**Hand-over note: bench desiccator cabinet**

The customer runs teaching and quality laboratories. Reagents, samples and small optics spoil there in damp air, and their round glass desiccators hold too little. They want an upright, see-through cabinet with shelves and a hinged door, dried by loose silica gel at room pressure. We expect to sell 3,000 a year.

- Space on the bench, door shut, over everything that sticks out: 360 wide, 460 deep, 580 high. One person carries it: 7 kg at most, empty.
- At least 42 litres inside.
- Three shelves, each for a 230 x 300 mm rack and 4 kg. One must take bottles 160 mm tall, the others dishes 75 mm tall. Users rearrange and wash them without tools.
- A loaded shelf drawn out 130 mm stays level by itself, and the cabinet stands firm with the door open.
- The door opens at least 100°. No hand movement needs more than 20 N.
- People will put up to 4 kg on top.
- Room for 250 g of gel, which they dry in their own dishes. From 50% RH at 22 °C it should fall below 20% within three hours.
- Humidity is read without opening the door. There is no mains socket nearby.
- Indoors, 5 to 40 °C, wiped with water and mild detergent.

Price: middle of the market. It must look and feel sound, but it competes with plain boxes.

We have assembly benches, a router, a press shop and a small machine shop. Our usual suppliers do sheet metal, turning, plating, castings, extrusions, rubber, foam, plastics moulding and forming, printing and small electronics.

**Design reasoning**

**Design decisions**

**1. What the loads are.** Each shelf carries 4 kg, so 40 N. Fully loaded, the cabinet weighs about 6.3 + 12 + 4 + 0.3 = 23 kg, or 55 N a foot. The door seal sets the load on hinges and latches (decision 4).

**2. Clear panes between two moulded frames.** Two other layouts lose:
- *A box of bonded sheet only.* The hinge and latch screws need inserts 6 mm long, which 3 mm panes can't hold, and the door would seal on a row of cut edges.
- *A one-piece clear moulding.* With 1° of draft over 340 mm of depth it loses 12 mm of width, and it needs a very large polished tool.

So a front and a rear frame in white ABS, 300 x 508 mm with 3 mm walls, hold an ABS floor and PC panes. The front frame carries the sealing lip, the bosses for hinges and latches, and the runners' front seats. Side walls and back are 3 mm. The top is 5 mm, because things stand on it: as a strip 287 mm long and 338 wide it sags 5 x 40 x 287³ / (384 x 2300 x 3520) = 1.5 mm. At 3 mm thick it would sag 7 mm. Between the panes there are 287 x 338 x 490.5 mm, or 47.6 litres.

**3. Fixed seams that stay tight.** ABS grows more than PC, by about 0.2 mm over 500 mm from 22 to 40 °C. A rigid joint would be strained, so frames, floor and panes are joined by 0.5 mm of flexible sealant. Pips, ribs and foot bosses set that gap. The side walls join the top PC to PC, so those seams are solvent-welded in rebates. Screw holes are blind, or lie outside the door seal.

**4. A deep, soft door seal.** A lip on the front frame, 3 mm wide, presses 3 mm into a closed-cell foam strip 8 x 8 mm, stuck along the window's edge. The loop is 1484 mm long and is loaded about 4 mm wide at 30 kPa: 1484 x 4 x 0.03 = 178 N. I estimate that this bows the door by 0.7 mm, which leaves 2.3 mm of squeeze, or 29%. A 4 mm strip at the same pressure would start at 1.5 mm and keep only 0.8 mm, or 20%.

**5. Two over-centre latches.** Half of the 178 N falls on the latch side. With a snap catch, the hand would have to push those 89 N to shut the door. A toggle draws the door in with finger force.
- One latch in the middle would leave 250 mm of door free at each end. Two, 306 mm apart, leave about 100 mm.
- Each latch holds 45 N. When shut, the pull passes 4 mm inside the lever's pin, and the finger tab is 27 mm from that pin: 45 x 4 / 27 = 6.7 N to lift it, plus friction.
- Going over centre draws the door 0.9 mm past its rest position. The 2 mm gap between door and frame allows that.
- Base, lever, hook and keeper are 1.2 mm stainless steel 304, which stands wiping without plating.

**6. Hinges outside the box.** The pins stand 6 mm outside the left side, level with the gap between door and frame, so the door swings to 180° and clears the shelves. All four leaves are one zinc casting, 40 mm long, on 3 mm pins.

**7. Shelves on loose runners.** Ledges bonded to the side walls would hang the load on glue, and unused ones would stick out into the bottle space. Telescopic slides add metal and cost to three shelves. Instead, each shelf lies on two loose PC runners that span from frame to frame, so the load goes into the frames. Each runner's rear peg enters a socket, and its front peg drops into an open cradle.
- There are four levels, 100 mm apart. With the third left empty, 184 mm is clear below the top shelf's runners; the lowest shelf has 84 mm.
- Shelf and runners bend together (2900 + 1800 mm⁴): 5 x 40 x 323³ / (384 x 2300 x 4700) = 1.6 mm of sag.
- The shelves are 264 x 335 mm, clear so that one sees down through them, with 30 holes of 8 mm for vapour.

**8. Gel and reading.** The shut chamber holds about 0.5 g of water at 22 °C and 50% RH, so the gel lasts for many openings. It lies in a wide, shallow PP tray on the floor, 195 mm square, which holds about 0.43 litre, or 300 g. A bought thermo-hygrometer with its own cell snaps into the window over a foam ring.

**9. Standing and handling.** With rubber feet right under the frames' corners, a pull of about 20 N on the handle would turn the empty cabinet when its door is open, and with the door at 180° about 14 N downward would be enough. So the four feet stand on two bars of 4 mm stainless steel, screwed under the frames. These carry the front feet 40 mm forward and the left ones 40 mm outward.
- The same bar, turned over, serves the rear. The feet then stick out 32 mm on the left and 28 mm behind.
- The open door weighs about 1 kg, the rest 5.3 kg. With the door at 90°, a forward pull must reach (5.3 x 190 - 1 x 135) x 9.8 / 270 = 32 N to turn the cabinet about its front feet. With the door at 180°, a downward pull must reach (5.3 x 172 - 1 x 141) x 9.8 / 283 = 27 N to turn it about the left ones.
- A pull that slants outward and down has a longer arm. With the door at 90° it turns the cabinet at (5.3 x 190 - 1 x 135) x 9.8 / 387 = 22 N, and with the door at 180° at (5.3 x 172 - 1 x 141) x 9.8 / 391 = 19 N. With the left feet another 10 mm outward, the 19 N would become (5.3 x 182 - 1 x 131) x 9.8 / 384 = 21 N, and the longest arm would be stressed to 110 x 64 / 43 = 164 N/mm².
- If two feet carry the whole load, the longest arm is stressed to 110 x 57 / 43 = 146 N/mm²; the steel yields at about 210.
- A shelf drawn out 148 mm has its centre 35 mm behind the front feet.

The handle is an 8 mm steel rod with 21 mm of finger room.

**Making, at 3,000 a year**
- Door frame, front frame, rear frame, floor: injection-moulded ABS, with drafted walls and thin ribs. Slides form the side screw holes.
- Shelves (9,000) and runners (18,000): injection-moulded PC. One runner serves both sides.
- Side walls, top, back, window: routed from masked PC sheet; round inside corners.
- Tray: thermoformed PP, with sloping sides and a flat rim for trimming.
- Latch pieces and keepers: stamped and bent. Holes near the bends of base and lever are drilled afterwards.
- Hinge leaves: die-cast zinc, reamed and plated.
- Foot bars (6,000): laser-cut from 4 mm stainless steel 304 by the sheet-metal supplier, and tapped for the feet's screws.
- Feet: compression-moulded EPDM. Handle: bent, tapped and plated rod. Hygrometer seal: die-cut foam.
- Bought: foam strip, hygrometer and cell, M3 inserts, screws, washers, pins and rivets.

**Assembly**
1. Press the inserts hot into door frame and front frame.
2. Weld the side walls into the top, and lower this hood into the floor's sealant-filled grooves.
3. Push on the front and rear frames, needle sealant into the laps, bond in the back, and screw on the foot bars, then the feet.
4. Put in tray, runners and shelves.
5. On the door, fit handle and keepers, then window, hygrometer and foam strip.
6. Pin the hinges and screw them on with the door in place.
7. Pin and rivet the latches on the bench, and screw them on with levers raised.

**Check against the brief**
- Size: met, 348 x 438 x 520 mm over feet, latches and handle.
- Mass: met, 6.3 kg.
- Chamber: met, 47.6 litres.
- Racks: met, shelf 264 x 335 mm.
- Ware height: met, 184 mm and 84 mm at the runners, less 1.6 mm of sag.
- 4 kg a shelf: met, 1.6 mm of sag; drawn out, it stresses the runners' front pegs to 22 x 8 / 12 = 15 N/mm², and PC yields at about 60.
- Shelf level at 130 mm: missed when the ware stands well forward. An even load stays level up to 148 mm, and beyond that the hand must carry its front. But at 130 mm a 4 kg load tips the shelf once its centre lies about 20 mm ahead of the shelf's middle. So that no glass falls, runners and shelves must, before release, be changed to hold the shelf's edges down and stop it at 130 mm until a hand frees it; their moulds will cost more. The cradles must then clip over the runners' pegs, or a lifted shelf would take its runners along. Still to be worked out, with trial parts, are the shapes of stop and clips, and a stop that holds a loaded shelf but yields to a hand with less than 20 N. The model has none of this yet.
- Shelves moved and washed without tools: met as drawn, as shelves and runners lie loose; the clips to come must open by hand.
- Standing with the door open: missed by a little. The empty cabinet stands by itself, but with the door at 180° a pull of 19 N on the handle, slanting outward and down, turns it. That is less than the 20 N allowed for any hand movement. Before release, the left feet must move another 10 mm outward, which raises this to 21 N and makes the cabinet 358 mm wide. As the weights are estimated, the handle must also go 40 mm lower: (5.3 x 182 - 1 x 131) x 9.8 / 357 = 23 N. The model has neither change yet. A harder pull can still turn it.
- Door angle: met, 180°.
- 4 kg on top: met, 1.5 mm of sag with the load spread, and about 2.4 mm with all of it in the middle.
- Gel: met, about 300 g.
- Hand force: met on paper for opening and latching. Pushing the door to where the latches take over needs most, about 17 N with 30 kPa foam. Above 30 x 20 / 17 = 35 kPa it would pass 20 N, so the foam must be ordered softer than that. Not shown for sliding a loaded shelf: PC on PC takes 0.4 x 44 = 18 N at a friction of 0.4, but more than 20 N above 0.45. The friction must be measured, and the runners made of a slicker plastic if it is too high. Missed when a loaded shelf is drawn past half way and lifted out: up to its whole weight, about 44 N, is then in the hands. Once the shelf stops at 130 mm, the ware can come off first, piece by piece, which leaves 44 - 40 = 4 N to lift. Harder foam could take a latch to 30 N, so each foam batch needs testing.
- Below 20% RH in three hours: to be tested.
- Humidity read from outside, no mains: met.
- 5 to 40 °C: to be tested. Water and mild detergent: met by the materials, but solvents would craze the PC.
- Price: not costed; quotes for the six injection moulds and all parts are needed before release.

Trade-offs that I accept: the door can't be slammed shut, and one hand holds it while the other sets the latches. Two risks stay open. Foam that relaxes to half its force also halves the latches' hold, so its relaxation at 40 °C must be measured, and a better strip chosen if the latches work loose. Forcing the open door past its stop with more than about 27 N can overstrain the frames; ribs must stiffen their hinge bosses before release.

design.py (build123d, millimetres) builds the pieces and their assembly, and ends with product, the parts list, where each made piece names the folder of its shop programs. Its other words: bodies: what moves as one, the first standing still; joins: how the copies of a body hold; joints: a tree, each at 0 in the pose drawn; after: joints that move first; lifts_off: kept on by its weight, or free to be pulled out; loose: taken away before the rest moves; stops: copies that meet at the end of a range; followers: pushed along until they touch; order: each copy with the way it comes from, and how far; show: about six seconds of the product at work; set: formed after fitting; comes_out: pulls right out; carries: the load of its use; yearly: how many are made in a year; spec: the ratings, loads, sizes and flows of such a product; turn: leaves its place by turning; aside: pushed off its place meanwhile. Part 1 of 2:

FILE: design.py
"""Upright bench desiccator cabinet: white ABS frames, clear PC walls, gasketed door with two over-centre latches."""
from math import copysign, cos, radians, sin, tan

from build123d import *


# Cabinet
WIDTH, DEPTH, HEIGHT = 300, 380, 520
WALL, RIB, PANE = 3, 1.8, 3
DRAFT, CORNER = 0.5, 4
BOND, LEAD = 0.5, 1  # line of clear adhesive sealant, needled in along the frames' lead-ins once the panels are home
FOOT_H, FOOT_D, FOOT_TIP_D = 12, 21, 17  # the height takes in the bar above the foot
FOOT_WEB, FOOT_HOLE, FOOT_RECESS, WASHER_T = 3, 4.5, 9.5, 0.8
BAR_T, BAR_W, BAR_PAD, BAR_SCREW_L, FOOT_THREAD = 4, 16, 20, 16, 4
SKIRT_SLOT = FOOT_HOLE + 2 * BOND  # for the bars' screws in the frames
FOOT_X, FOOT_YS, FOOT_OUT = 131.5, (50, 358), 40  # the bars' screws, and how far beyond them the feet stand
FRAME_H, FRAME_D = HEIGHT - FOOT_H, 35
FRAME_Z = FOOT_H + FRAME_H / 2
INSIDE_X = WIDTH / 2 - WALL  # of the frames' skirts
BOX_W = 2 * (INSIDE_X - BOND)  # over the side walls
MERGE = 1  # how far a rib or boss runs into its wall

# Door
DOOR_H, DOOR_T, DOOR_GAP, DOOR_EDGE = 500, 30, 2, 3
DOOR_Z = HEIGHT - DOOR_H / 2
SIGHT_W, SIGHT_H, SIGHT_R, REVEAL = 248, 444, 5, 13
WINDOW_W, WINDOW_H = 280, 492  # a hex key passes its edge to the handle's screws
DOOR_RIB_PITCH, DOOR_RIBS = (60, 70), (5, 7)
GASKET_W, GASKET_T, GASKET_R, SQUEEZE = 8, 8, 20, 3  # 30 kPa foam, drawn free; squeezed 28 to 37% as the door bows
GASKET_Y = REVEAL + PANE
HANDLE_X, HANDLE_PITCH, HANDLE_REACH, HANDLE_D, HANDLE_BEND = 142, 96, 25, 8, 8
HANDLE_THREAD, HANDLE_TAP, HANDLE_CORE, HANDLE_DRILL, HANDLE_HOLE = 4, 8.5, 3.3, 10.5, 4.5  # M4 from behind
PAD, PAD_H, WAVE_T = 11, 1, 0.5  # pads and spring washers under the handle's screws, which take 0.4 N m

# Thermo-hygrometer, a bought panel module
METER_AT = (76, 188)  # from the middle of the door
BEZEL_W, BEZEL_H, BEZEL_T, BEZEL_R = 58, 34, 3, 1
SCREEN_W, SCREEN_H, SCREEN_R, SCREEN_SINK, SCREEN_T = 46, 20, 1.5, 1.5, 1
CUTOUT_W, CUTOUT_H, CUTOUT_R, METER_D = 52, 28, 2, 13
CELL_D, CELL_T, CELL_X, COVER_D, COVER_T = 11.6, 5.4, 12, 15, 1.5  # LR44 cell under a cover
METER_SEAL_T, METER_SEAL_SET, METER_PLAY, BARB = 3, 2, 0.2, 0.6  # the foam free and squeezed

# Front and rear frames
FRONT_Y = DOOR_T + DOOR_GAP
LIP_H = FRONT_Y - (GASKET_Y + GASKET_T - SQUEEZE)
MOUTH_W, MOUTH_H = WINDOW_W - GASKET_W - WALL, WINDOW_H - GASKET_W - WALL  # the lip meets the gasket's middle
MOUTH_R = GASKET_R - (GASKET_W + WALL) / 2
CRADLE_D = 9  # for the runners' front pegs
LAP, FORK_X, FORK_D, FORK_PITCH, FORKS = 12, 139, 30, 110, 5  # forks hold the side walls to their bonded lap
BACK_SINK, BACK_SIGHT_W, BACK_SIGHT_H = 4, 256, 462
PIP_D, PIP_PITCH, PIPS = 4, (280, 120), (2, 5)  # set the back's bond line
GROOVE_D, GROOVE_PLAY = 5, 0.3
SOCKET_X, SOCKET, SOCKET_HOLE, SOCKET_D = 133, 9, 5.2, 12
SOCKET_DROP = 0.05
BOX_Y0, BOX_Y1 = FRONT_Y + WALL, DEPTH - BACK_SINK - WALL  # between the frames' faces
BOX_D, BOX_Y = BOX_Y1 - BOX_Y0, (BOX_Y0 + BOX_Y1) / 2
TOP_T, REBATE = 5, 2  # the side walls are solvent-welded into rebates in the top
TOP_Z = HEIGHT - WALL - BOND - TOP_T

# Floor and panels
FLOOR_Z, KERB_H, GUSSET, GUSSET_PITCH, GUSSETS = 21, 8, 5, 50, 5
FLOOR_RIB_PITCH, FLOOR_RIBS = (72, 56), (3, 5)
FOOT_BOSS_D, FOOT_BOSS_H, FOOT_PILOT, FOOT_PILOT_DEPTH = 8.5, 9.5, 3.4, 13.5
FLOOR_D = BOX_D - 2 * BOND
SIDE_Y0 = FRONT_Y + FRAME_D - LAP
SIDE_Z = FLOOR_Z + 1  # the walls float in the floor's sealant-filled grooves, which take up the frames' shrinkage
SIDE_D, SIDE_H = BOX_Y1 - SIDE_Y0, TOP_Z + REBATE - SIDE_Z
BACK_W, BACK_H = WIDTH - 2 * WALL - 2, FRAME_H - 2 * WALL - 2

# Shelves, runners and tray
LEVELS = [91 + 100 * i for i in range(4)]  # undersides
SHELF_LEVELS = [LEVELS[i] for i in (0, 1, 3)]
SHELF_W, SHELF_D, SHELF_T, SHELF_R = 264, 335, 4, 2
SHELF_Y = BOX_Y1 - SOCKET_D - SHELF_D / 2
SHELF_RIB, SHELF_RIB_H, SHELF_RIB_XS, SHELF_RIB_INSET = 2.4, 6, (55, 123), 10
VENT_D, VENT_PITCH, VENT_COUNT, VENT_SHIFT = 8, (46, 50), (5, 6), 12
SHELF_OUT = 360
RUNNER_W, RUNNER_T, RUNNER_H, FENCE_H = 9, 4, 12, 4  # a loose pair under each shelf, which moves with it to any level
PEG_W, PEG_L, RUNNER_PLAY, FENCE_LEAD = 4.5, 8, 1, (1, 8)  # the play is at each end, and at each side of the shelf
RUNNER_Y0, RUNNER_Y1 = BOX_Y0 + CRADLE_D + RUNNER_PLAY, BOX_Y1 - SOCKET_D - RUNNER_PLAY
RUNNER_L, RUNNER_Y = RUNNER_Y1 - RUNNER_Y0, (RUNNER_Y0 + RUNNER_Y1) / 2
PEG_SEATS = [(s * SOCKET_X, z - RUNNER_T - FRAME_Z) for z in LEVELS for s in (-1, 1)]  # in the frames
TRAY, TRAY_H, TRAY_R, TRAY_RIM, TRAY_T, TRAY_SLOPE, TRAY_HEEL, TRAY_Y = 195, 16, 25, 6, 1.5, 30, 6, 158

# Seats for hinges, latches and keepers
FITTING_ZS = (FRAME_Z - 153, FRAME_Z + 153)
SEAT = 0.5  # flat pad on the drafted sides
SEAT_X = WIDTH / 2 + SEAT
BOSS_W, BOSS_T = 8, 6
SCREW_D, SCREW_HOLE, INSERT_L = 3, 3.4, 6  # M3 into knurled brass inserts
PILOT, PILOT_TIP, PILOT_DEPTH = 4, 3.85, 7.5  # for the inserts

# Hinge
HINGE_L, LEAF_W, LEAF_T, LEAF_EDGE = 40, 27, 5.5, 1.5
KNUCKLE_D, KNUCKLE_GAP, HINGE_BORE, LEAF_WALL, CAST_DRAFT = 9, 0.2, 3.1, 2, 2
LEAF_START, HINGE_PIN = KNUCKLE_D / 2 + 0.5, 3
LEAF_SCREW, LEAF_PITCH, LEAF_FLOOR, LEAF_CBORE = 17, 22, 3, 6.5
HINGE_AT = (-SEAT_X - LEAF_T, DOOR_T + DOOR_GAP / 2)
DOOR_DRAW, DOOR_AJAR = 0.25, 0.6  # on into the foam as a latch passes centre, and out until the foam is free on the latches' side
DOOR_SWING, DOOR_OPEN = 180 - DOOR_AJAR, 115  # from there to its stop, and in use

# Latch. Side views run x to the rear and z off the seat; a corner is (x, z, radius)
SHEET, BEND_R = 1.2, 1.2
BEND_OUT = SHEET + BEND_R
HOOK_W, LEVER_W, BASE_W, KEEPER_W = 28, 25, 22, 23
PIVOT_Y, PIVOT_H, CRANK, PAST_CENTRE = 46, 9, 12, 20  # the hook's pull passes 4 under the lever's pin, and holds it shut
LATCH_PIN, PIN_HEAD, LATCH_HOLE, LATCH_PITCH, BASE_SCREW = 2.5, 3.7, 2.7, 11, 5
RIVET_Y, RIVET_H = PIVOT_Y + CRANK * cos(radians(PAST_CENTRE)), PIVOT_H - CRANK * sin(radians(PAST_CENTRE))
STOP_H = RIVET_H - LATCH_PIN / 2  # the rivet lands on the base's flanges
LEVER_TOP, LEVER_X, LEVER_TILT = 5.5, (-3.5, 20.5), 10
LEVER_SWING, RAISED_H = 90 + LEVER_TILT, PIVOT_H + LEVER_X[0]  # raised, its nose stands on the base's flanges
LEVER_SIDE = [(LEVER_X[0], -3.5, 3), (CRANK + 2, -6.3, 3.5), (LEVER_X[1], 1, 1.5)]
LEVER_RIVET = (CRANK * cos(radians(PAST_CENTRE - LEVER_TILT)), -CRANK * sin(radians(PAST_CENTRE - LEVER_TILT)))
EAR, BASE_X = 3.2, (-12, 15)
BASE_SIDE = [(BASE_X[0], RAISED_H, 1), (-EAR, RAISED_H, 1), (-EAR, PIVOT_H + EAR, 3), (EAR, PIVOT_H + EAR, 3),
             (EAR, STOP_H, 1), (BASE_X[1], STOP_H, 1)]
TAB_W, TAB_X, TAB_L, TAB_ANGLE, TAB_R = 20, 21.5, 8, 45, 4
HOOK_TOP, HOOK_X, HOOK_SLOPE, HOOK_SWING = 13, (-43, -13.5), 12, 118.5
HOOK_LYING, HOOK_CLEAR = 79.5, 110  # on the raised lever: lying over the keeper, and swung clear of it
HOOK_SIDE = [(HOOK_X[0], 8, 1), (3, -5, 3.5), (5.5, 2, 3.5), (-8, 9.5, 2), (HOOK_X[1], 9.5, 0.6)]
CURL_X, CURL_R, CURL_ANGLE, CURL_LEG = -45.5, 1.5, 105, 4.8  # the leg stands on the door's seat, with the curl level with the keeper's lip
CURL_RELIEF, HOOK_NECK = 1.5, 23  # bend reliefs behind the curl
CURL_Z = HOOK_TOP - SHEET - CURL_R
CURL_Y = RIVET_Y + CURL_X * cos(radians(HOOK_SLOPE)) - CURL_Z * sin(radians(HOOK_SLOPE))
KEEPER_L, KEEPER_R, KEEPER_SCREW, LIP_L, LIP_ANGLE = 11, 1.5, 6, 8.5, 40
KEEPER_SETBACK = BEND_OUT * tan(radians(LIP_ANGLE / 2))
KEEPER_Y = CURL_Y - CURL_R + LIP_L * cos(radians(LIP_ANGLE))  # its lip bears in the hook's curl


def pilots(side, y, pitch):
    """Holes for inserts in one side of the cabinet, as (x, y, z) of their mouths."""
    return [(side * SEAT_X, y, z + s * pitch / 2) for z in FITTING_ZS for s in (-1, 1)]


DOOR_HINGE_SCREWS = pilots(-1, HINGE_AT[1] - LEAF_SCREW, LEAF_PITCH)
FRAME_HINGE_SCREWS = pilots(-1, HINGE_AT[1] + LEAF_SCREW, LEAF_PITCH)
KEEPER_SCREWS = pilots(1, KEEPER_Y + KEEPER_SCREW, LATCH_PITCH)
BASE_SCREWS = pilots(1, PIVOT_Y + BASE_SCREW, LATCH_PITCH)
DOOR_INSERTS, FRAME_INSERTS = DOOR_HINGE_SCREWS + KEEPER_SCREWS, FRAME_HINGE_SCREWS + BASE_SCREWS
CORE_PITCH = 6.5  # of further holes that thin the door's bosses, under the hinge leaves and the hooks
DOOR_HOLES = [[(x, y - i * CORE_PITCH, z) for x, y, z in screws for i in range(count)]
              for screws, count in ((DOOR_HINGE_SCREWS, 2), (KEEPER_SCREWS, 3))]
DOOR_SEAT_D = LEAF_W - DOOR_GAP / 2
DOOR_SEATS = [(-1, HINGE_L, DOOR_SEAT_D), (1, KEEPER_W, DOOR_SEAT_D)]  # side, length, depth
SEAT_D = PIVOT_Y + BASE_X[1] - FRONT_Y
BOSS_CORE = 3  # pockets that thin the front frame's bosses
BOSS_CORES = [(copysign(INSIDE_X - BOSS_CORE / 2, x), z - FRAME_Z, y - FRONT_Y - BOSS_W / 2) for x, y, z in FRAME_INSERTS]
BAR_SCREWS = [(s * FOOT_X, y) for y in FOOT_YS for s in (-1, 1)]
FEET = [(x, y) for y in (FOOT_YS[0] - FOOT_OUT, FOOT_YS[1] + FOOT_OUT) for x in (-FOOT_X - FOOT_OUT, FOOT_X)]
LOW = (Align.CENTER, Align.CENTER, Align.MIN)
HIGH = (Align.CENTER, Align.CENTER, Align.MAX)


def level(z):
    return Plane.XY.offset(z)


def make_door_frame():
    """Lies on its back, y up the door."""
    face = DOOR_T - WALL
    handle = [(HANDLE_X, s * HANDLE_PITCH / 2) for s in (-1, 1)]
    with BuildPart() as door:
        with BuildSketch():
            RectangleRounded(WIDTH, DOOR_H, CORNER)
        extrude(amount=DOOR_T, taper=DRAFT)
        fillet(door.edges().group_by(Axis.Z)[-1], DOOR_EDGE)
        with BuildSketch():
            RectangleRounded(WIDTH - 2 * WALL, DOOR_H - 2 * WALL, CORNER - WALL)
        extrude(amount=face, taper=DRAFT, mode=Mode.SUBTRACT)
        fillet(door.faces().filter_by(Plane.XY).sort_by(Axis.Z)[1].edges(), 0.7)
        # The window lies on the ribs, and is bonded to the reveal
        with BuildSketch(level(face)):
            RectangleRounded(SIGHT_W + 2 * WALL, SIGHT_H + 2 * WALL, SIGHT_R + WALL)
        extrude(amount=WALL + BOND - REVEAL, taper=DRAFT)
        for count, size in (((DOOR_RIBS[0], 1), (RIB, DOOR_H - WALL)), ((1, DOOR_RIBS[1]), (WIDTH - WALL, RIB))):
            with BuildSketch(level(face)), GridLocations(*DOOR_RIB_PITCH, *count):
                Rectangle(*size)
            extrude(amount=WALL - REVEAL, taper=DRAFT)
        with BuildSketch(level(DOOR_T)):
            RectangleRounded(SIGHT_W, SIGHT_H, SIGHT_R)
        extrude(amount=-REVEAL, taper=DRAFT, mode=Mode.SUBTRACT)
        # Screw bosses and seats
        for screws in (DOOR_HINGE_SCREWS, KEEPER_SCREWS):
            with BuildSketch(level(face)):
                with Locations([(copysign(INSIDE_X + (MERGE - BOSS_T) / 2, x), z - DOOR_Z) for x, _, z in screws]):
                    Rectangle(BOSS_T + MERGE, BOSS_W)
            extrude(amount=WALL - screws[0][1] - BOSS_W / 2, taper=DRAFT)
        for side, length, depth in DOOR_SEATS:
            with Locations([(side * (SEAT_X - WALL / 2), z - DOOR_Z) for z in FITTING_ZS]):
                Box(WALL, length, depth, align=LOW)
        with Locations([Location((x, z - DOOR_Z, DOOR_T - y), (0, copysign(90, x), 0)) for holes in DOOR_HOLES for x, y, z in holes]):
            Cone(PILOT_TIP / 2, PILOT / 2, PILOT_DEPTH, align=HIGH, mode=Mode.SUBTRACT)
        with Locations([(x, y, face) for x, y in handle]):
            Box(PAD, PAD, PAD_H, align=HIGH)
            Hole(HANDLE_HOLE / 2, WALL)
    return door.part


def make_front_frame():
    """Face at z = 0, sealing lip above it, y up the cabinet."""
    mouth = (0, DOOR_Z - FRAME_Z)
    with BuildPart() as frame:
        with BuildSketch():
            RectangleRounded(WIDTH, FRAME_H, CORNER)
        extrude(amount=-FRAME_D, taper=DRAFT)
        with BuildSketch(level(-FRAME_D)):
            flare = 2 * (FRAME_D - WALL) * tan(radians(DRAFT))
            Rectangle(2 * INSIDE_X + flare, FRAME_H - 2 * WALL + flare)
        extrude(amount=FRAME_D - WALL, taper=DRAFT, mode=Mode.SUBTRACT)
        chamfer(frame.faces().sort_by(Axis.Z)[0].inner_wires()[0].edges(), LEAD)
        # Lip that presses into the door gasket
        with BuildSketch(), Locations(mouth):
            RectangleRounded(MOUTH_W + 2 * WALL, MOUTH_H + 2 * WALL, MOUTH_R + WALL)
        extrude(amount=LIP_H, taper=DRAFT)
        with BuildSketch(level(LIP_H)), Locations(mouth):
            RectangleRounded(MOUTH_W + 0.3, MOUTH_H + 0.3, MOUTH_R)
        extrude(amount=-LIP_H - WALL, taper=DRAFT, mode=Mode.SUBTRACT)
        fillet(frame.edges().group_by(Axis.Z)[-1], 0.5)
        # Cradles for the runners, on ledges from the skirt
        with BuildSketch(level(-WALL)):
            with Locations([(copysign((SOCKET_X + INSIDE_X + MERGE) / 2, x), y - WALL / 2) for x, y in PEG_SEATS]):
                Rectangle(INSIDE_X + MERGE - SOCKET_X, WALL)
            with Locations(PEG_SEATS):
                Rectangle(SOCKET, 2 * WALL)
                Rectangle(SOCKET_HOLE, 2 * WALL, align=(Align.CENTER, Align.MIN), mode=Mode.SUBTRACT)
        extrude(amount=-CRADLE_D, taper=DRAFT)
        # Forks: a stop for the side wall's edge, and a prong behind it
        for x, depth in ((INSIDE_X + MERGE, SIDE_Y0 - BOX_Y0), (BOX_W / 2 - PANE - GROOVE_PLAY, FORK_D)):
            with BuildSketch(level(-WALL)), GridLocations(FORK_X + x, FORK_PITCH, 2, FORKS):
                Rectangle(x - FORK_X, WALL)
            extrude(amount=-depth, taper=DRAFT)
        chamfer(frame.edges(Select.LAST).group_by(Axis.Z)[0].filter_by(Axis.Y), LEAD)
        # Blind screw bosses and seats
        for screws, length in ((FRAME_HINGE_SCREWS, HINGE_L), (BASE_SCREWS, BASE_W)):
            side, y = copysign(1, screws[0][0]), screws[0][1]
            with BuildSketch(level(-WALL)):
                with Locations([(side * (INSIDE_X + (MERGE - BOSS_T) / 2), z - FRAME_Z) for _, _, z in screws]):
                    Rectangle(BOSS_T + MERGE, BOSS_W)
            extrude(amount=BOX_Y0 - y - BOSS_W / 2, taper=DRAFT)
            with Locations([(side * (SEAT_X - WALL / 2), z - FRAME_Z) for z in FITTING_ZS]):
                Box(WALL, length, SEAT_D, align=HIGH)
            with Locations([Location((x, z - FRAME_Z, FRONT_Y - y), (0, 90 * side, 0)) for x, y, z in screws]):
                Cone(PILOT_TIP / 2, PILOT / 2, PILOT_DEPTH, align=HIGH, mode=Mode.SUBTRACT)
        for x, y, depth in BOSS_CORES:
            with BuildSketch(), Locations((x, y)):
                Rectangle(BOSS_CORE, BOSS_CORE)
            extrude(amount=-depth, taper=DRAFT, mode=Mode.SUBTRACT)
        with BuildSketch(level(-FRAME_D)), Locations([(s * FOOT_X, (WALL - FRAME_H) / 2) for s in (-1, 1)]):
            Rectangle(SKIRT_SLOT, 2 * WALL)
        extrude(amount=FRONT_Y + FRAME_D - FOOT_YS[0] + SKIRT_SLOT / 2, taper=DRAFT, mode=Mode.SUBTRACT)
    return frame.part


def make_rear_frame():
    """Lies on its back, y up the cabinet."""
    face = BACK_SINK + WALL
    sockets = [(x, y + SOCKET_HOLE / 2 - SOCKET_DROP) for x, y in PEG_SEATS]
    rib_w, rib_h = BOX_W - 2 * (PANE + GROOVE_PLAY), TOP_Z - FLOOR_Z - 2 * GROOVE_PLAY
    rib_at = (0, (FLOOR_Z + TOP_Z) / 2 - FRAME_Z)
    with BuildPart() as frame:
        with BuildSketch():
            RectangleRounded(WIDTH, FRAME_H, CORNER)
        extrude(amount=FRAME_D, taper=DRAFT)
        with BuildSketch(level(FRAME_D)):
            flare = 2 * (FRAME_D - face) * tan(radians(DRAFT))
            Rectangle(WIDTH - 2 * WALL + flare, FRAME_H - 2 * WALL + flare)
        extrude(amount=face - FRAME_D, taper=DRAFT, mode=Mode.SUBTRACT)
        chamfer(frame.faces().sort_by(Axis.Z)[-1].inner_wires()[0].edges(), LEAD)
        # Rebate for the back
        with BuildSketch():
            RectangleRounded(WIDTH - 2 * WALL, FRAME_H - 2 * WALL, CORNER - WALL)
        extrude(amount=BACK_SINK, taper=DRAFT, mode=Mode.SUBTRACT)
        with Locations(level(BACK_SINK)), GridLocations(*PIP_PITCH, *PIPS):
            Cylinder(PIP_D / 2, BOND, align=HIGH)
        # Rib that makes a groove for floor, sides and top
        with BuildSketch(level(face)), Locations(rib_at):
            Rectangle(rib_w, rib_h)
        extrude(amount=GROOVE_D, taper=DRAFT)
        chamfer(frame.edges(Select.LAST).group_by(Axis.Z)[-1], LEAD)
        with BuildSketch(level(face + GROOVE_D)), Locations(rib_at):
            RectangleRounded(rib_w - 2 * RIB, rib_h - 2 * RIB, 1)
        extrude(amount=-GROOVE_D, taper=DRAFT, mode=Mode.SUBTRACT)
        with BuildSketch(level(face)), Locations((0, DOOR_Z - FRAME_Z)):
            RectangleRounded(BACK_SIGHT_W, BACK_SIGHT_H, CORNER)
        extrude(amount=-WALL, taper=DRAFT, mode=Mode.SUBTRACT)
        # Sockets for the runners' rear pegs
        with BuildSketch(level(face)), Locations(sockets):
            Rectangle(SOCKET, SOCKET)
        extrude(amount=SOCKET_D, taper=DRAFT)
        with BuildSketch(level(face + SOCKET_D)), Locations(sockets):
            Rectangle(SOCKET_HOLE, SOCKET_HOLE)
        extrude(amount=-SOCKET_D, taper=DRAFT, mode=Mode.SUBTRACT)
        chamfer(frame.edges(Select.LAST).group_by(Axis.Z)[-1], LEAD)
        with BuildSketch(level(FRAME_D)), Locations([(s * FOOT_X, (WALL - FRAME_H) / 2) for s in (-1, 1)]):
            Rectangle(SKIRT_SLOT, 2 * WALL)
        extrude(amount=DEPTH - FRAME_D - FOOT_YS[1] - SKIRT_SLOT / 2, taper=DRAFT, mode=Mode.SUBTRACT)
    return frame.part


def make_floor():
    """Deck's top at z = 0."""
    under = FLOOR_Z - FOOT_H - WALL
    screws = [(x, y - BOX_Y) for x, y in BAR_SCREWS]
    mid = (FRONT_Y + DEPTH) / 2 - BOX_Y
    length = DEPTH - FRONT_Y - 2 * (FRAME_D + GROOVE_PLAY)  # between the frames
    inner = BOX_W / 2 - PANE
    with BuildPart() as floor:
        with BuildSketch():
            Rectangle(BOX_W, FLOOR_D)
        extrude(amount=BOND - under, taper=DRAFT)
        # The inner kerbs place the side walls, and the outer ones hold their sealant
        for width, amount in ((WALL + MERGE, FOOT_H - FLOOR_Z), (WALL, KERB_H)):
            with BuildSketch(), Locations([(s * (WIDTH - width) / 2, mid) for s in (-1, 1)]):
                Rectangle(width, length)
            extrude(amount=amount, taper=DRAFT)
        with BuildSketch(), Locations([(s * (inner - RIB / 2), mid) for s in (-1, 1)]):
            Rectangle(RIB, length)
        extrude(amount=KERB_H, taper=DRAFT)
        with BuildSketch(Plane.XZ):
            x = inner - RIB
            Polygon((x - GUSSET, 0), (x + MERGE, 0), (x + MERGE, GUSSET + MERGE), align=None)
            mirror(about=Plane.YZ)
        pair = extrude(amount=RIB / 2, both=True, mode=Mode.PRIVATE)
        with GridLocations(0, GUSSET_PITCH, 1, GUSSETS):
            add(pair)
        # Cored and ribbed from below
        with BuildSketch(level(FOOT_H - FLOOR_Z)):
            Rectangle(BOX_W - 2 * WALL, BOX_D - 2 * WALL)
            with Locations((0, mid)):
                Rectangle(2 * (INSIDE_X - GROOVE_PLAY), length - 2 * WALL)
        extrude(amount=under, taper=DRAFT, mode=Mode.SUBTRACT)
        for count, size in (((FLOOR_RIBS[0], 1), (RIB, BOX_D - WALL)), ((1, FLOOR_RIBS[1]), (BOX_W + MERGE, RIB))):
            with BuildSketch(level(-WALL)), GridLocations(*FLOOR_RIB_PITCH, *count):
                Rectangle(*size)
            extrude(amount=WALL + BOND - under, taper=DRAFT)
        # Blind bosses for the foot bars' screws; they stand on the frames, and set the bond line under the rim
        with BuildSketch() as bosses, Locations(screws):
            Circle(FOOT_BOSS_D / 2)
        extrude(amount=FOOT_BOSS_H, taper=DRAFT)
        extrude(bosses.sketch, amount=-under, taper=DRAFT)
        with BuildSketch(level(-under)), Locations(screws):
            Circle(FOOT_PILOT / 2)
        extrude(amount=FOOT_PILOT_DEPTH, taper=DRAFT, mode=Mode.SUBTRACT)
    return floor.part


def make_pane(w, h):
    with BuildPart() as pane:
        Box(w, h, PANE, align=LOW)
    return pane.part


def make_side_wall():
    return make_pane(SIDE_D, SIDE_H)


def make_top():
    """Lies on its outer face."""
    with BuildPart() as top:
        Box(BOX_W, BOX_D, TOP_T, align=LOW)
        with Locations([(s * (BOX_W - PANE) / 2, 0, TOP_T) for s in (-1, 1)]):
            Box(PANE, BOX_D, REBATE, align=HIGH, mode=Mode.SUBTRACT)
    return top.part


def make_back():
    return make_pane(BACK_W, BACK_H)


def make_window():
    with BuildPart() as window:
        with BuildSketch():
            RectangleRounded(WINDOW_W, WINDOW_H, CORNER)
            with Locations(METER_AT):
                RectangleRounded(CUTOUT_W, CUTOUT_H, CUTOUT_R, mode=Mode.SUBTRACT)
        extrude(amount=PANE)
    return window.part


def make_door_gasket():
    with BuildPart() as gasket:
        with BuildSketch():
            RectangleRounded(WINDOW_W, WINDOW_H, GASKET_R)
            RectangleRounded(WINDOW_W - 2 * GASKET_W, WINDOW_H - 2 * GASKET_W, GASKET_R - GASKET_W, mode=Mode.SUBTRACT)
        extrude(amount=GASKET_T)
    return gasket.part


def make_meter_seal():
    with BuildPart() as seal:
        with BuildSketch():
            RectangleRounded(BEZEL_W, BEZEL_H, BEZEL_R)
            RectangleRounded(CUTOUT_W - METER_PLAY, CUTOUT_H - METER_PLAY, CUTOUT_R, mode=Mode.SUBTRACT)
        extrude(amount=METER_SEAL_T)
    return seal.part


def make_hygrometer():
    """Bezel's back at z = 0."""
    half, catch = CUTOUT_W / 2 - METER_PLAY, -METER_SEAL_SET - PANE
    with BuildPart() as meter:
        with BuildSketch():
            RectangleRounded(BEZEL_W, BEZEL_H, BEZEL_R)
        extrude(amount=BEZEL_T)
        fillet(meter.edges().group_by(Axis.Z)[-1], 0.6)
        with BuildSketch(level(BEZEL_T)):
            RectangleRounded(SCREEN_W + 2 * SCREEN_SINK, SCREEN_H + 2 * SCREEN_SINK, SCREEN_R + SCREEN_SINK)
        extrude(amount=-SCREEN_SINK, taper=45, mode=Mode.SUBTRACT)
        with BuildSketch(level(BEZEL_T - SCREEN_SINK)):
            RectangleRounded(SCREEN_W, SCREEN_H, SCREEN_R)
        extrude(amount=-SCREEN_T, mode=Mode.SUBTRACT)
        with BuildSketch():
            RectangleRounded(2 * half, CUTOUT_H - 2 * METER_PLAY, CUTOUT_R)
        extrude(amount=-METER_D)
        # Snap arms, air slots and the cell's well, in outline only
        with BuildSketch(Plane.XZ):
            Polygon((half, catch), (half, catch - 4), (half + METER_PLAY + BARB, catch), align=None)
            mirror(about=Plane.YZ)
        extrude(amount=4, both=True)
        with Locations([(s * (half - 1.7), 0, -1) for s in (-1, 1)]):
            Box(1.4, 10, METER_D - 3, align=HIGH, mode=Mode.SUBTRACT)
        with Locations((-10, 0, -METER_D)), GridLocations(3, 0, 5, 1):
            Box(1.2, 14, 2, mode=Mode.SUBTRACT)
        with Locations((CELL_X, 0, -METER_D)):
            Cylinder(COVER_D / 2, COVER_T, align=LOW, mode=Mode.SUBTRACT)
            Cylinder(CELL_D / 2 + 0.1, COVER_T + CELL_T, align=LOW, mode=Mode.SUBTRACT)
    return meter.part


def make_cell():
    with BuildPart() as cell:
        Cylinder(CELL_D / 2, CELL_T, align=LOW)
        fillet(cell.edges().filter_by(GeomType.CIRCLE), 0.5)
    return cell.part


def make_cell_cover():
    with BuildPart() as cover:
        Cylinder(COVER_D / 2, COVER_T, align=LOW)
        Box(1.5, COVER_D - 5, COVER_T, mode=Mode.SUBTRACT)
    return cover.part


def make_display():
    with BuildPart() as display:
        with BuildSketch():
            RectangleRounded(SCREEN_W, SCREEN_H, SCREEN_R)
        extrude(amount=-SCREEN_T)
    return display.part


def make_shelf():
    """Underside at z = 0, +y to the rear."""
    span_x, span_y = 2 * SHELF_RIB_XS[1], SHELF_D - 2 * SHELF_RIB_INSET
    with BuildPart() as shelf:
        with BuildSketch():
            RectangleRounded(SHELF_W, SHELF_D, SHELF_R)
        extrude(amount=SHELF_T, taper=DRAFT)
        with BuildSketch(), Locations([(s * x, 0) for x in SHELF_RIB_XS for s in (-1, 1)]):
            Rectangle(SHELF_RIB, span_y + SHELF_RIB)
        extrude(amount=-SHELF_RIB_H, taper=DRAFT)
        with BuildSketch(), Locations((0, -span_y / 2), (0, VENT_SHIFT), (0, span_y / 2)):
            Rectangle(span_x, SHELF_RIB)
        extrude(amount=-SHELF_RIB_H, taper=DRAFT)
        with Locations((0, VENT_SHIFT)), GridLocations(*VENT_PITCH, *VENT_COUNT):
            Cone(VENT_D / 2, VENT_D / 2 + 0.1, SHELF_T, align=LOW, mode=Mode.SUBTRACT)
    return shelf.part


def make_runner():
    """Its pegs' middle on x = 0, the shelf on z = 0, the wall toward +x; turned end for end, it serves the other side."""
    back, end = PEG_W / 2, RUNNER_L / 2
    fence = SHELF_W / 2 + RUNNER_PLAY - SOCKET_X
    with BuildPart() as runner:
        with BuildSketch(level(-RUNNER_T)) as plan:
            Rectangle(PEG_W, RUNNER_L + 2 * PEG_L)
            with Locations((back - RUNNER_W / 2, 0)):
                Rectangle(RUNNER_W, RUNNER_L)
            fillet(plan.vertices(), LEAD)
        extrude(amount=RUNNER_T, taper=DRAFT)
        # The pegs' tips slope, to lead the shelf up
        with BuildSketch(Plane.YZ), Locations((end + PEG_L, 0)):
            Polygon((0, 0), (-PEG_L / 2, 0), (0, -RUNNER_T / 2), align=None)
        ramp = extrude(amount=PEG_W, both=True, mode=Mode.PRIVATE)
        with PolarLocations(0, 2):
            add(ramp, mode=Mode.SUBTRACT)
        # Fence that guides the shelf, with a lead-in at each end
        with BuildSketch(level(-RUNNER_T)):
            Polygon((back, 0), (back, end), (fence + FENCE_LEAD[0], end), (fence, end - FENCE_LEAD[1]), (fence, 0), align=None)
            mirror(about=Plane.XZ)
        extrude(amount=RUNNER_T + FENCE_H, taper=DRAFT)
        # Web, whose ends stop against socket and cradle
        with BuildSketch(level(-RUNNER_T)):
            Rectangle(SHELF_RIB, RUNNER_L)
        extrude(amount=RUNNER_T - RUNNER_H, taper=DRAFT)
    return runner.part


def make_tray():
    top = TRAY - 2 * TRAY_RIM
    with BuildPart() as tray:
        with BuildSketch(level(TRAY_H - TRAY_T)):
            RectangleRounded(top + 2, top + 2, TRAY_R - TRAY_RIM + 1)
        extrude(amount=TRAY_T - TRAY_H, taper=TRAY_SLOPE)
        fillet(tray.edges().group_by(Axis.Z)[0], TRAY_HEEL + TRAY_T)
        with BuildSketch(level(TRAY_H)):
            RectangleRounded(TRAY, TRAY, TRAY_R)
        extrude(amount=-TRAY_T)
        with BuildPart(mode=Mode.SUBTRACT) as hollow:
            with BuildSketch(level(TRAY_H)):
                RectangleRounded(top, top, TRAY_R - TRAY_RIM)
            extrude(amount=TRAY_T - TRAY_H, taper=TRAY_SLOPE)
            fillet(hollow.edges().group_by(Axis.Z)[0], TRAY_HEEL)
        fillet(tray.faces().sort_by(Axis.Z)[-1].inner_wires()[0].edges(), 2 * TRAY_T)
    return tray.part


def make_foot_bar():
    """Its screws on y = 0, the feet toward -y; turned over, it serves the rear."""
    screws = [(s * FOOT_X, 0) for s in (-1, 1)]
    feet = [(-FOOT_X - FOOT_OUT, -FOOT_OUT), (FOOT_X, -FOOT_OUT)]
    with BuildPart() as bar:
        with BuildSketch():
            Rectangle(2 * FOOT_X, BAR_W)
            with Locations((-FOOT_X - FOOT_OUT / 2, -FOOT_OUT / 2)):
                Rectangle(1.4 * FOOT_OUT, BAR_W, rotation=45)
            with Locations((FOOT_X, -FOOT_OUT / 2)):
                Rectangle(BAR_W, FOOT_OUT)
            with Locations(screws + feet):
                Circle(BAR_PAD / 2)
        extrude(amount=BAR_T)
        with Locations(screws):
            Hole(FOOT_HOLE / 2)
        with Locations(feet):
            Hole(FOOT_THREAD / 2)
    return bar.part


def make_foot():
    top = FOOT_H - BAR_T
    with BuildPart() as foot:
        with BuildSketch(Plane.XZ) as section:
            Polygon((FOOT_RECESS / 2 + 0.3, 0), (FOOT_TIP_D / 2, 0), (FOOT_D / 2, top), (FOOT_HOLE / 2, top),
                    (FOOT_HOLE / 2, top - FOOT_WEB), (FOOT_RECESS / 2, top - FOOT_WEB), align=None)
            fillet(section.vertices().group_by(Axis.Y)[0].sort_by(Axis.X)[-1], 2)
        revolve(axis=Axis.Z)
    return foot.part


def make_handle():
    """Ends on z = 0."""
    y = HANDLE_PITCH / 2
    with BuildPart() as handle:
        with BuildLine(Plane.YZ) as path:
            FilletPolyline((-y, 0), (-y, HANDLE_REACH), (y, HANDLE_REACH), (y, 0), radius=HANDLE_BEND)
        with BuildSketch(), Locations((0, -y)):
            Circle(HANDLE_D / 2)
        sweep(path=path.line)
        with Locations((0, -y), (0, y)):
            Cylinder(HANDLE_THREAD / 2, HANDLE_TAP, align=LOW, mode=Mode.SUBTRACT)
            Cylinder(HANDLE_CORE / 2, HANDLE_DRILL, align=LOW, mode=Mode.SUBTRACT)
    return handle.part


def make_hinge_leaf(bored=True):
    """Pin along x, in the plane of the leaf's face; the same leaf serves door and frame."""
    knuckle, r = HINGE_L / 4, KNUCKLE_D / 2
    screws = [(s * LEAF_PITCH / 2, LEAF_SCREW) for s in (-1, 1)]
    with BuildPart() as leaf:
        with BuildSketch(level(-LEAF_EDGE)) as plate, Locations((0, (LEAF_START + LEAF_W) / 2)):
            RectangleRounded(HINGE_L, LEAF_W - LEAF_START, 3)
        extrude(amount=LEAF_EDGE, taper=CAST_DRAFT)
        fillet(leaf.edges().group_by(Axis.Z)[-1], LEAF_EDGE - 0.3)
        extrude(plate.sketch, amount=LEAF_EDGE - LEAF_T, taper=CAST_DRAFT)
        with BuildPart():
            with BuildSketch(Plane.YZ):
                Circle(r)
                Rectangle(LEAF_START + 4, r, align=(Align.MIN, Align.MAX))
            extrude(amount=HINGE_L / 2, both=True)
            with BuildSketch(), Locations((-1.5 * knuckle, 0), (knuckle / 2, 0)):
                Rectangle(knuckle - KNUCKLE_GAP, LEAF_W)
            extrude(amount=LEAF_T, both=True, taper=CAST_DRAFT, mode=Mode.INTERSECT)
        # Cored from below, between the screws
        with BuildSketch(level(-LEAF_T)), Locations((0, LEAF_SCREW)):
            RectangleRounded(LEAF_PITCH - LEAF_CBORE - 2 * LEAF_WALL, 2 * (LEAF_W - LEAF_SCREW - LEAF_WALL), 1.5)
        extrude(amount=LEAF_T - LEAF_WALL, taper=CAST_DRAFT, mode=Mode.SUBTRACT)
        fillet(leaf.edges(Select.LAST).group_by(Axis.Z)[-1], 0.8)
        with BuildSketch(), Locations(screws):
            Circle(LEAF_CBORE / 2)
        extrude(amount=LEAF_FLOOR - LEAF_T, taper=CAST_DRAFT, mode=Mode.SUBTRACT)
        with Locations(screws):
            Hole(SCREW_HOLE / 2)
        if bored:
            Cylinder(HINGE_BORE / 2, HINGE_L, rotation=(0, 90, 0), mode=Mode.SUBTRACT)
    return leaf.part


def make_channel(width, web, side, holes):
    """Sheet bent to a U: its web's outer face at z = web, its flanges cut to the side view, with holes (x, z, d)."""
    way = 1 if side[0][1] > web else -1
    corners = [(side[0][0], web, 0), *side, (side[-1][0], web, 0)]
    with BuildPart() as channel:
        with BuildSketch(Plane.YZ), Locations((0, web + way * width)):
            RectangleRounded(width, 2 * width, BEND_OUT)
            RectangleRounded(width - 2 * SHEET, 2 * (width - SHEET), BEND_R, mode=Mode.SUBTRACT)
        extrude(amount=2 * width, both=True)
        with BuildSketch(Plane.XZ) as view:
            Polygon([(x, z) for x, z, _ in corners], align=None)
            for x, z, radius in side:
                fillet(view.vertices().sort_by_distance((x, z, 0))[0], radius)
            for x, z, d in holes:
                with Locations((x, z)):
                    Circle(d / 2, mode=Mode.SUBTRACT)
        extrude(amount=width, both=True, mode=Mode.INTERSECT)
    return channel.part


def make_latch_base():
    """Origin on the seat, under the lever's pin."""
    with BuildPart() as base:
        add(make_channel(BASE_W, 0, BASE_SIDE, [(0, PIVOT_H, LATCH_HOLE)]))
        with Locations([(BASE_SCREW, s * LATCH_PITCH / 2) for s in (-1, 1)]):
            Hole(SCREW_HOLE / 2)
    return base.part


def make_latch_lever():
    """Origin on its pin."""
    z = LEVER_TOP - SHEET / 2
    with BuildPart() as lever:
        with BuildSketch(Plane.XZ):
            with BuildLine():
                web = Line((LEVER_X[1], z), (TAB_X, z))
                bend = JernArc(web @ 1, web % 1, BEND_R + SHEET / 2, TAB_ANGLE)
                PolarLine(bend @ 1, TAB_L, TAB_ANGLE)
            trace(line_width=SHEET)
        extrude(amount=TAB_W / 2, both=True)
        fillet(lever.faces().sort_by(Axis.X)[-1].edges().sort_by(SortBy.LENGTH)[:2], TAB_R)
        add(make_channel(LEVER_W, LEVER_TOP, LEVER_SIDE, [(*LEVER_RIVET, LATCH_HOLE)]))
        with Locations([Location((0, s * LEVER_W / 2), (-90 * s, 0, 0)) for s in (-1, 1)]):
            CounterSinkHole(LATCH_PIN / 2, PIN_HEAD / 2, 2 * SHEET, 90)
    return lever.part


def make_latch_hook():
    """Origin on its rivet."""
    z = HOOK_TOP - SHEET / 2
    with BuildPart() as hook:
        with BuildSketch(Plane.XZ):
            with BuildLine():
                web = Line((HOOK_X[0] - CURL_RELIEF, z), (CURL_X, z))
                curl = JernArc(web @ 1, web % 1, CURL_R + SHEET / 2, CURL_ANGLE)
                PolarLine(curl @ 1, CURL_LEG, 180 + CURL_ANGLE)
            trace(line_width=SHEET)
        extrude(amount=HOOK_W / 2, both=True)
        with Locations((HOOK_X[0] - CURL_RELIEF / 2, 0, z)):
            Box(CURL_RELIEF, HOOK_NECK, SHEET)
        add(make_channel(HOOK_W, HOOK_TOP, HOOK_SIDE, [(0, 0, LATCH_HOLE)]))
    return hook.part


def make_keeper():
    """Origin on the seat, where the lip's underside would meet it."""
    with BuildPart() as keeper:
        with BuildSketch(Plane.XZ):
            with BuildLine():
                plate = Line((KEEPER_L, SHEET / 2), (KEEPER_SETBACK, SHEET / 2))
                bend = JernArc(plate @ 1, plate % 1, BEND_R + SHEET / 2, -LIP_ANGLE)
                PolarLine(bend @ 1, LIP_L - KEEPER_SETBACK, 180 - LIP_ANGLE)
            trace(line_width=SHEET)
        extrude(amount=KEEPER_W / 2, both=True)
        ends = keeper.faces().sort_by(Axis.X)
        fillet([e for f in (ends[0], ends[-1]) for e in f.edges().sort_by(SortBy.LENGTH)[:2]], KEEPER_R)
        with Locations([(KEEPER_SCREW, s * LATCH_PITCH / 2) for s in (-1, 1)]):
            Hole(SCREW_HOLE / 2)
    return keeper.part


def make_tapping_screw(d, length, head_d, head_h, point):
    """Pan head on z = 0."""
    with BuildPart() as screw:
        Cylinder(head_d / 2, head_h, align=LOW)
        fillet(screw.edges().sort_by(Axis.Z)[-1], 0.4 * head_h)
        Cylinder(d / 2, length - point, align=HIGH)
        with Locations((0, 0, -length)):
            Cone(d / 10, d / 2, point, align=LOW)
        with Locations((0, 0, head_h)), PolarLocations(0, 2, angular_range=180):
            Box(d, d / 4, head_h, mode=Mode.SUBTRACT)
    return screw.part


def make_button_screw(d, length, key):
    """ISO 7380, head on z = 0."""
    crown, rim = (0.4 * d, 0.55 * d), (0.95 * d, d / 12)
    with BuildPart() as screw:
        with BuildSketch(Plane.XZ):
            with BuildLine():
                Polyline(crown, (0, crown[1]), (0, -length), (d / 2, -length), (d / 2, 0), (rim[0], 0), rim)
                RadiusArc(crown, rim, d)
            make_face()
        revolve(axis=Axis.Z)
        with BuildSketch(level(crown[1])):
            RegularPolygon(key / 2, 6, major_radius=False)
        extrude(amount=-d / 3, mode=Mode.SUBTRACT)
    return screw.part


def make_lever_pin():
    """As set, both ends spun flush into the lever's countersinks."""
    end, r, head = LEVER_W / 2, LATCH_PIN / 2, PIN_HEAD / 2
    with BuildPart() as pin:
        with BuildSketch(Plane.XZ):
            Polygon((0, 0), (r, 0), (r, end - head + r), (head, end), (0, end), align=None)
            mirror(about=Plane.XZ)
        revolve(axis=Axis.Z)
    return pin.part


def make_rivet(d, grip):
    """As set, with a round head at each end; the tail is spun, so that the shank doesn't swell in its pivot."""
    head_r, head_h = 0.875 * d, 0.6 * d
    with BuildPart() as rivet:
        with BuildSketch(Plane.XZ):
            with BuildLine():
                TangentArc((0, head_h), (head_r, 0), tangent=(1, 0))
                Polyline((head_r, 0), (d / 2, 0), (d / 2, -grip), (head_r, -grip))
                TangentArc((0, -grip - head_h), (head_r, -grip), tangent=(1, 0))
                Line((0, head_h), (0, -grip - head_h))
            make_face()
        revolve(axis=Axis.Z)
    return rivet.part


def make_tube(outer, bore, length, align=LOW):
    with BuildPart() as tube:
        Cylinder(outer / 2, length, align=align)
        Hole(bore / 2)
    return tube.part


def upright(y, z, x=0):
    """Stands a flat piece up, its +z to the front."""
    return Location((x, y, z), (90, 0, 0))


def on_side(x, y, z, lift=0):
    """On a seat: x to the rear, z outward."""
    side = 1 if x > 0 else -1
    return Location(Plane((x + side * lift, y, z), x_dir=(0, 1, 0), z_dir=(side, 0, 0)))


def on_pin(z, way):
    """A hinge leaf that points to the rear (1) or the front (-1)."""
    return Location(Plane((*HINGE_AT, z), x_dir=(0, 0, way), z_dir=(-1, 0, 0)))

if __name__ == "__main__":
    side_wall, shelf, runner, foot, leaf = make_side_wall(), make_shelf(), make_runner(), make_foot(), make_hinge_leaf()
    base, lever, hook, keeper = make_latch_base(), make_latch_lever(), make_latch_hook(), make_keeper()
    hinge_pin, latch_rivet = make_rivet(HINGE_PIN, HINGE_L), make_rivet(LATCH_PIN, HOOK_W)
    lever_pin, washer, wave_washer = make_lever_pin(), make_tube(9, 4.3, WASHER_T), make_tube(9, 4.3, WAVE_T)
    hinge_screw, latch_screw = make_button_screw(SCREW_D, 8, 2), make_button_screw(SCREW_D, 6, 2)
    bar_screw, handle_screw = make_tapping_screw(4.2, BAR_SCREW_L, 8, 3.5, 3.4), make_button_screw(HANDLE_THREAD, 10, 2.5)
    foot_bar, foot_screw = make_foot_bar(), make_button_screw(FOOT_THREAD, 8, 2.5)
    insert = make_tube(PILOT, SCREW_D, INSERT_L, HIGH)
    meter = upright(REVEAL - METER_SEAL_SET, DOOR_Z + METER_AT[1], METER_AT[0])
    bar_places = [Location((0, FOOT_YS[0], FOOT_H - BAR_T)), Location((0, FOOT_YS[1], FOOT_H), (180, 0, 0))]
    under_feet = [Location((x, y, FOOT_H - BAR_T - FOOT_WEB), (180, 0, 0)) for x, y in FEET]
    behind_handle = [Location((HANDLE_X, WALL + PAD_H, DOOR_Z + s * HANDLE_PITCH / 2), (-90, 0, 0)) for s in (-1, 1)]
    assembly = Compound(children=[
        Location((0, BOX_Y, FLOOR_Z)) * make_floor(),  # Floor-1
        *[Location(Plane.YZ.offset(x)) * Pos(SIDE_Y0 + SIDE_D / 2, SIDE_Z + SIDE_H / 2) * side_wall for x in (-BOX_W / 2, BOX_W / 2 - PANE)],  # Side wall
        Location((0, BOX_Y, TOP_Z + TOP_T), (180, 0, 0)) * make_top(),  # Top-1
        upright(FRONT_Y, FRAME_Z) * make_front_frame(),  # Front frame-1
        upright(DEPTH, FRAME_Z) * make_rear_frame(),  # Rear frame-1
        upright(DEPTH - BACK_SINK + BOND + PANE, FRAME_Z) * make_back(),  # Back-1
        *[place * foot_bar for place in bar_places],  # Foot bar
        *[Location((x, y, FOOT_H - BAR_T), (180, 0, 0)) * bar_screw for x, y in BAR_SCREWS],  # Bar screw
        *[Location((x, y, 0)) * foot for x, y in FEET],  # Foot
        *[place * washer for place in under_feet],  # Foot washer
        *[place * Pos(0, 0, WASHER_T) * foot_screw for place in under_feet],  # Foot screw
        Location((0, TRAY_Y, FLOOR_Z)) * make_tray(),  # Tray-1
        *[Location((s * SOCKET_X, RUNNER_Y, z), (0, 0, 90 - 90 * s)) * runner for s in (-1, 1) for z in SHELF_LEVELS],  # Runner
        *[Location((0, SHELF_Y, z)) * shelf for z in SHELF_LEVELS],  # Shelf
        upright(DOOR_T, DOOR_Z) * make_door_frame(),  # Door frame-1
        upright(GASKET_Y, DOOR_Z) * make_window(),  # Window-1
        upright(GASKET_Y + GASKET_T, DOOR_Z) * make_door_gasket(),  # Door gasket-1
        meter * Pos(0, 0, -METER_SEAL_SET) * make_meter_seal(),  # Hygrometer seal-1
        meter * make_hygrometer(),  # Hygrometer-1
        meter * Pos(0, 0, BEZEL_T - SCREEN_SINK) * make_display(),  # Hygrometer display-1
        meter * Pos(CELL_X, 0, COVER_T - METER_D) * make_cell(),  # Cell-1
        meter * Pos(CELL_X, 0, -METER_D) * make_cell_cover(),  # Cell cover-1
        upright(0, DOOR_Z, HANDLE_X) * make_handle(),  # Handle-1
        *[place * wave_washer for place in behind_handle],  # Handle washer
        *[place * Pos(0, 0, WAVE_T) * handle_screw for place in behind_handle],  # Handle screw
        *[on_side(*p) * insert for p in DOOR_INSERTS + FRAME_INSERTS],  # Insert
        *[on_pin(z, way) * leaf for way in (-1, 1) for z in FITTING_ZS],  # Hinge leaf
        *[Location((*HINGE_AT, z + HINGE_L / 2)) * hinge_pin for z in FITTING_ZS],  # Hinge pin
        *[on_side(*p, LEAF_FLOOR) * hinge_screw for p in DOOR_HINGE_SCREWS + FRAME_HINGE_SCREWS],  # Hinge screw
        *[on_side(SEAT_X, KEEPER_Y, z) * keeper for z in FITTING_ZS],  # Keeper
        *[on_side(SEAT_X, PIVOT_Y, z) * base for z in FITTING_ZS],  # Latch base
        *[on_side(SEAT_X, PIVOT_Y, z, PIVOT_H) * Rot(0, LEVER_TILT, 0) * lever for z in FITTING_ZS],  # Latch lever
        *[on_side(SEAT_X, RIVET_Y, z, RIVET_H) * Rot(0, -HOOK_SLOPE, 0) * hook for z in FITTING_ZS],  # Latch hook
        *[Location((SEAT_X + PIVOT_H, PIVOT_Y, z)) * lever_pin for z in FITTING_ZS],  # Lever pin
        *[Location((SEAT_X + RIVET_H, RIVET_Y, z + HOOK_W / 2)) * latch_rivet for z in FITTING_ZS],  # Latch rivet
        *[on_side(*p, SHEET) * latch_screw for p in KEEPER_SCREWS + BASE_SCREWS],  # Latch screw
    ])


def made(name, material, finish):
    return {name: {"folder": name.lower().replace(" ", "_"), "material": material, "finish": finish}}


def copies(name, first, last):
    return [f"{name}-{i}" for i in range(first, last + 1)]


def put(names, way, travel):
    return {"put": names, "from": way, "travel": travel}


WHITE, STAINLESS = "#e9edf2 plastic", "stainless steel 304"
METER = "panel thermo-hygrometer module, 10-99% RH, 1.5 V"
LEFT, RIGHT, FRONT, REAR, BELOW, ABOVE = [-1, 0, 0], [1, 0, 0], [0, -1, 0], [0, 1, 0], [0, 0, -1], [0, 0, 1]
LATCHES = list(enumerate(FITTING_ZS, 1))
RAISED = {f"lever {i}": LEVER_SWING for i, _ in LATCHES}
CLEAR = {f"hook {i}": HOOK_CLEAR for i, _ in LATCHES}
OPEN = {**RAISED, **CLEAR, "door": DOOR_OPEN}
TAB_AT = [SEAT_X + 13.5, PIVOT_Y + 27, FITTING_ZS[1]]
GRIP_AT = [HANDLE_X, -HANDLE_REACH, DOOR_Z]
SHELF_AT = [VENT_PITCH[0] / 2, SHELF_Y - SHELF_D / 2 + 4, SHELF_LEVELS[1] + SHELF_T]
ON_RUNNERS = [["Shelf-2", "Runner-2"], ["Shelf-2", "Runner-5"]]
SHELF_DRAG = [[0, 1.6], [SHELF_Y - RUNNER_Y0, 1.6], [SHELF_D / 2, 0.8], [RUNNER_L, 0.8], [SHELF_OUT, 0]]
SEAL = ["Door gasket-1", "Front frame-1"]  # about 180 N at full squeeze, 45 N on each latch and hinge


def act(name, joint, span, grip, at, by, curve, hold="Front frame-1"):
    return {"act": name, "joint": joint, "from": span[0], "to": span[1], "grip": grip, "at": at, "hold": hold,
            "by": by, "curve": curve, "source": "worked"}


product = {
    "name": "Desiccator cabinet",
    "yearly": 3000,
    "pieces": {
        **made("Floor", "ABS", WHITE), **made("Front frame", "ABS", WHITE),
        **made("Rear frame", "ABS", WHITE), **made("Door frame", "ABS", WHITE),
        **made("Side wall", "PC", "clear"), **made("Top", "PC", "clear"), **made("Back", "PC", "clear"),
        **made("Window", "PC", "clear"), **made("Shelf", "PC", "clear"), **made("Runner", "PC", "clear"),
        **made("Tray", "PP", "white plastic"),
        # Both seals are closed-cell EPDM sponge; the door's comes off the roll, follows the window's edge, and is butt-glued at the bottom
        **made("Hygrometer seal", "foam", "#d8dade foam"),
        "Door gasket": {"bought": "self-adhesive closed-cell EPDM sponge strip 8 x 8, 1.49 m", "material": "foam", "finish": "#d8dade foam", "grams": 12},
        **made("Foot", "rubber EPDM", "black rubber"), **made("Foot bar", STAINLESS, "stainless steel"), **made("Handle", "mild steel S235", "chrome"),
        **made("Hinge leaf", "zinc", "chrome"), **made("Keeper", STAINLESS, "stainless steel"),
        **made("Latch base", STAINLESS, "stainless steel"), **made("Latch lever", STAINLESS, "stainless steel"),
        **made("Latch hook", STAINLESS, "stainless steel"),
        "Hygrometer": {"bought": METER, "material": "ABS", "finish": "#c9d2d2 plastic", "grams": 18},
        "Hygrometer display": {"bought": METER, "material": "glass", "finish": "#7d8582 plastic", "grams": 2},
        "Cell cover": {"bought": METER, "material": "ABS", "finish": "#c9d2d2 plastic", "grams": 0.3},
        "Cell": {"bought": "LR44 cell 1.5 V", "material": STAINLESS, "finish": "stainless steel", "grams": 2},
        # Rivets are named by their grip, as set; before setting they are 3 x 43.5 and 2.5 x 31
        "Hinge pin": {"bought": "RIVET 3x40", "finish": "stainless steel"},
        "Latch rivet": {"bought": "RIVET 2.5x28", "finish": "stainless steel"},
        "Lever pin": {"bought": "parallel pin ISO 2338 2.5 x 26, unhardened", "material": STAINLESS, "finish": "stainless steel", "set": True},
        # Hinge, latch, handle and foot screws have a nylon locking patch
        "Hinge screw": {"bought": "ISO7380 M3x8", "finish": "stainless steel"},
        "Latch screw": {"bought": "ISO7380 M3x6", "finish": "stainless steel"},
        "Insert": {"bought": "INSERT M3x6", "finish": "brass"},
        "Bar screw": {"bought": f"TAPPING 4.2x{BAR_SCREW_L}", "finish": "stainless steel"},
        "Foot screw": {"bought": "ISO7380 M4x8", "finish": "stainless steel"},
        "Foot washer": {"bought": "ISO7089 M4", "finish": "stainless steel"},
        "Handle screw": {"bought": "ISO7380 M4x10", "finish": "stainless steel"},
        "Handle washer": {"bought": "DIN137 M4", "finish": "stainless steel"},
    },
    "bodies": {
        "cabinet": ["Floor-1"],
        "door": ["Door frame-1", "Window-1", "Door gasket-1", "Hygrometer seal-1", "Hygrometer-1", "Hygrometer display-1",
                 "Cell-1", "Cell cover-1", "Handle-1", *copies("Handle washer", 1, 2), *copies("Handle screw", 1, 2), *copies("Insert", 1, 8),
                 *copies("Hinge leaf", 1, 2), *copies("Hinge screw", 1, 4), *copies("Keeper", 1, 2), *copies("Latch screw", 1, 4)],
        "hinge pins": copies("Hinge pin", 1, 2),
        # A latch's rivet is free in both lever and hook
        **{f"lever {i}": [f"Latch lever-{i}", f"Lever pin-{i}", f"Latch rivet-{i}"] for i, _ in LATCHES},
        **{f"hook {i}": [f"Latch hook-{i}"] for i, _ in LATCHES},
        **{f"shelf {i}": [f"Shelf-{i}"] for i in (1, 2, 3)},
        "tray": ["Tray-1"],
    },
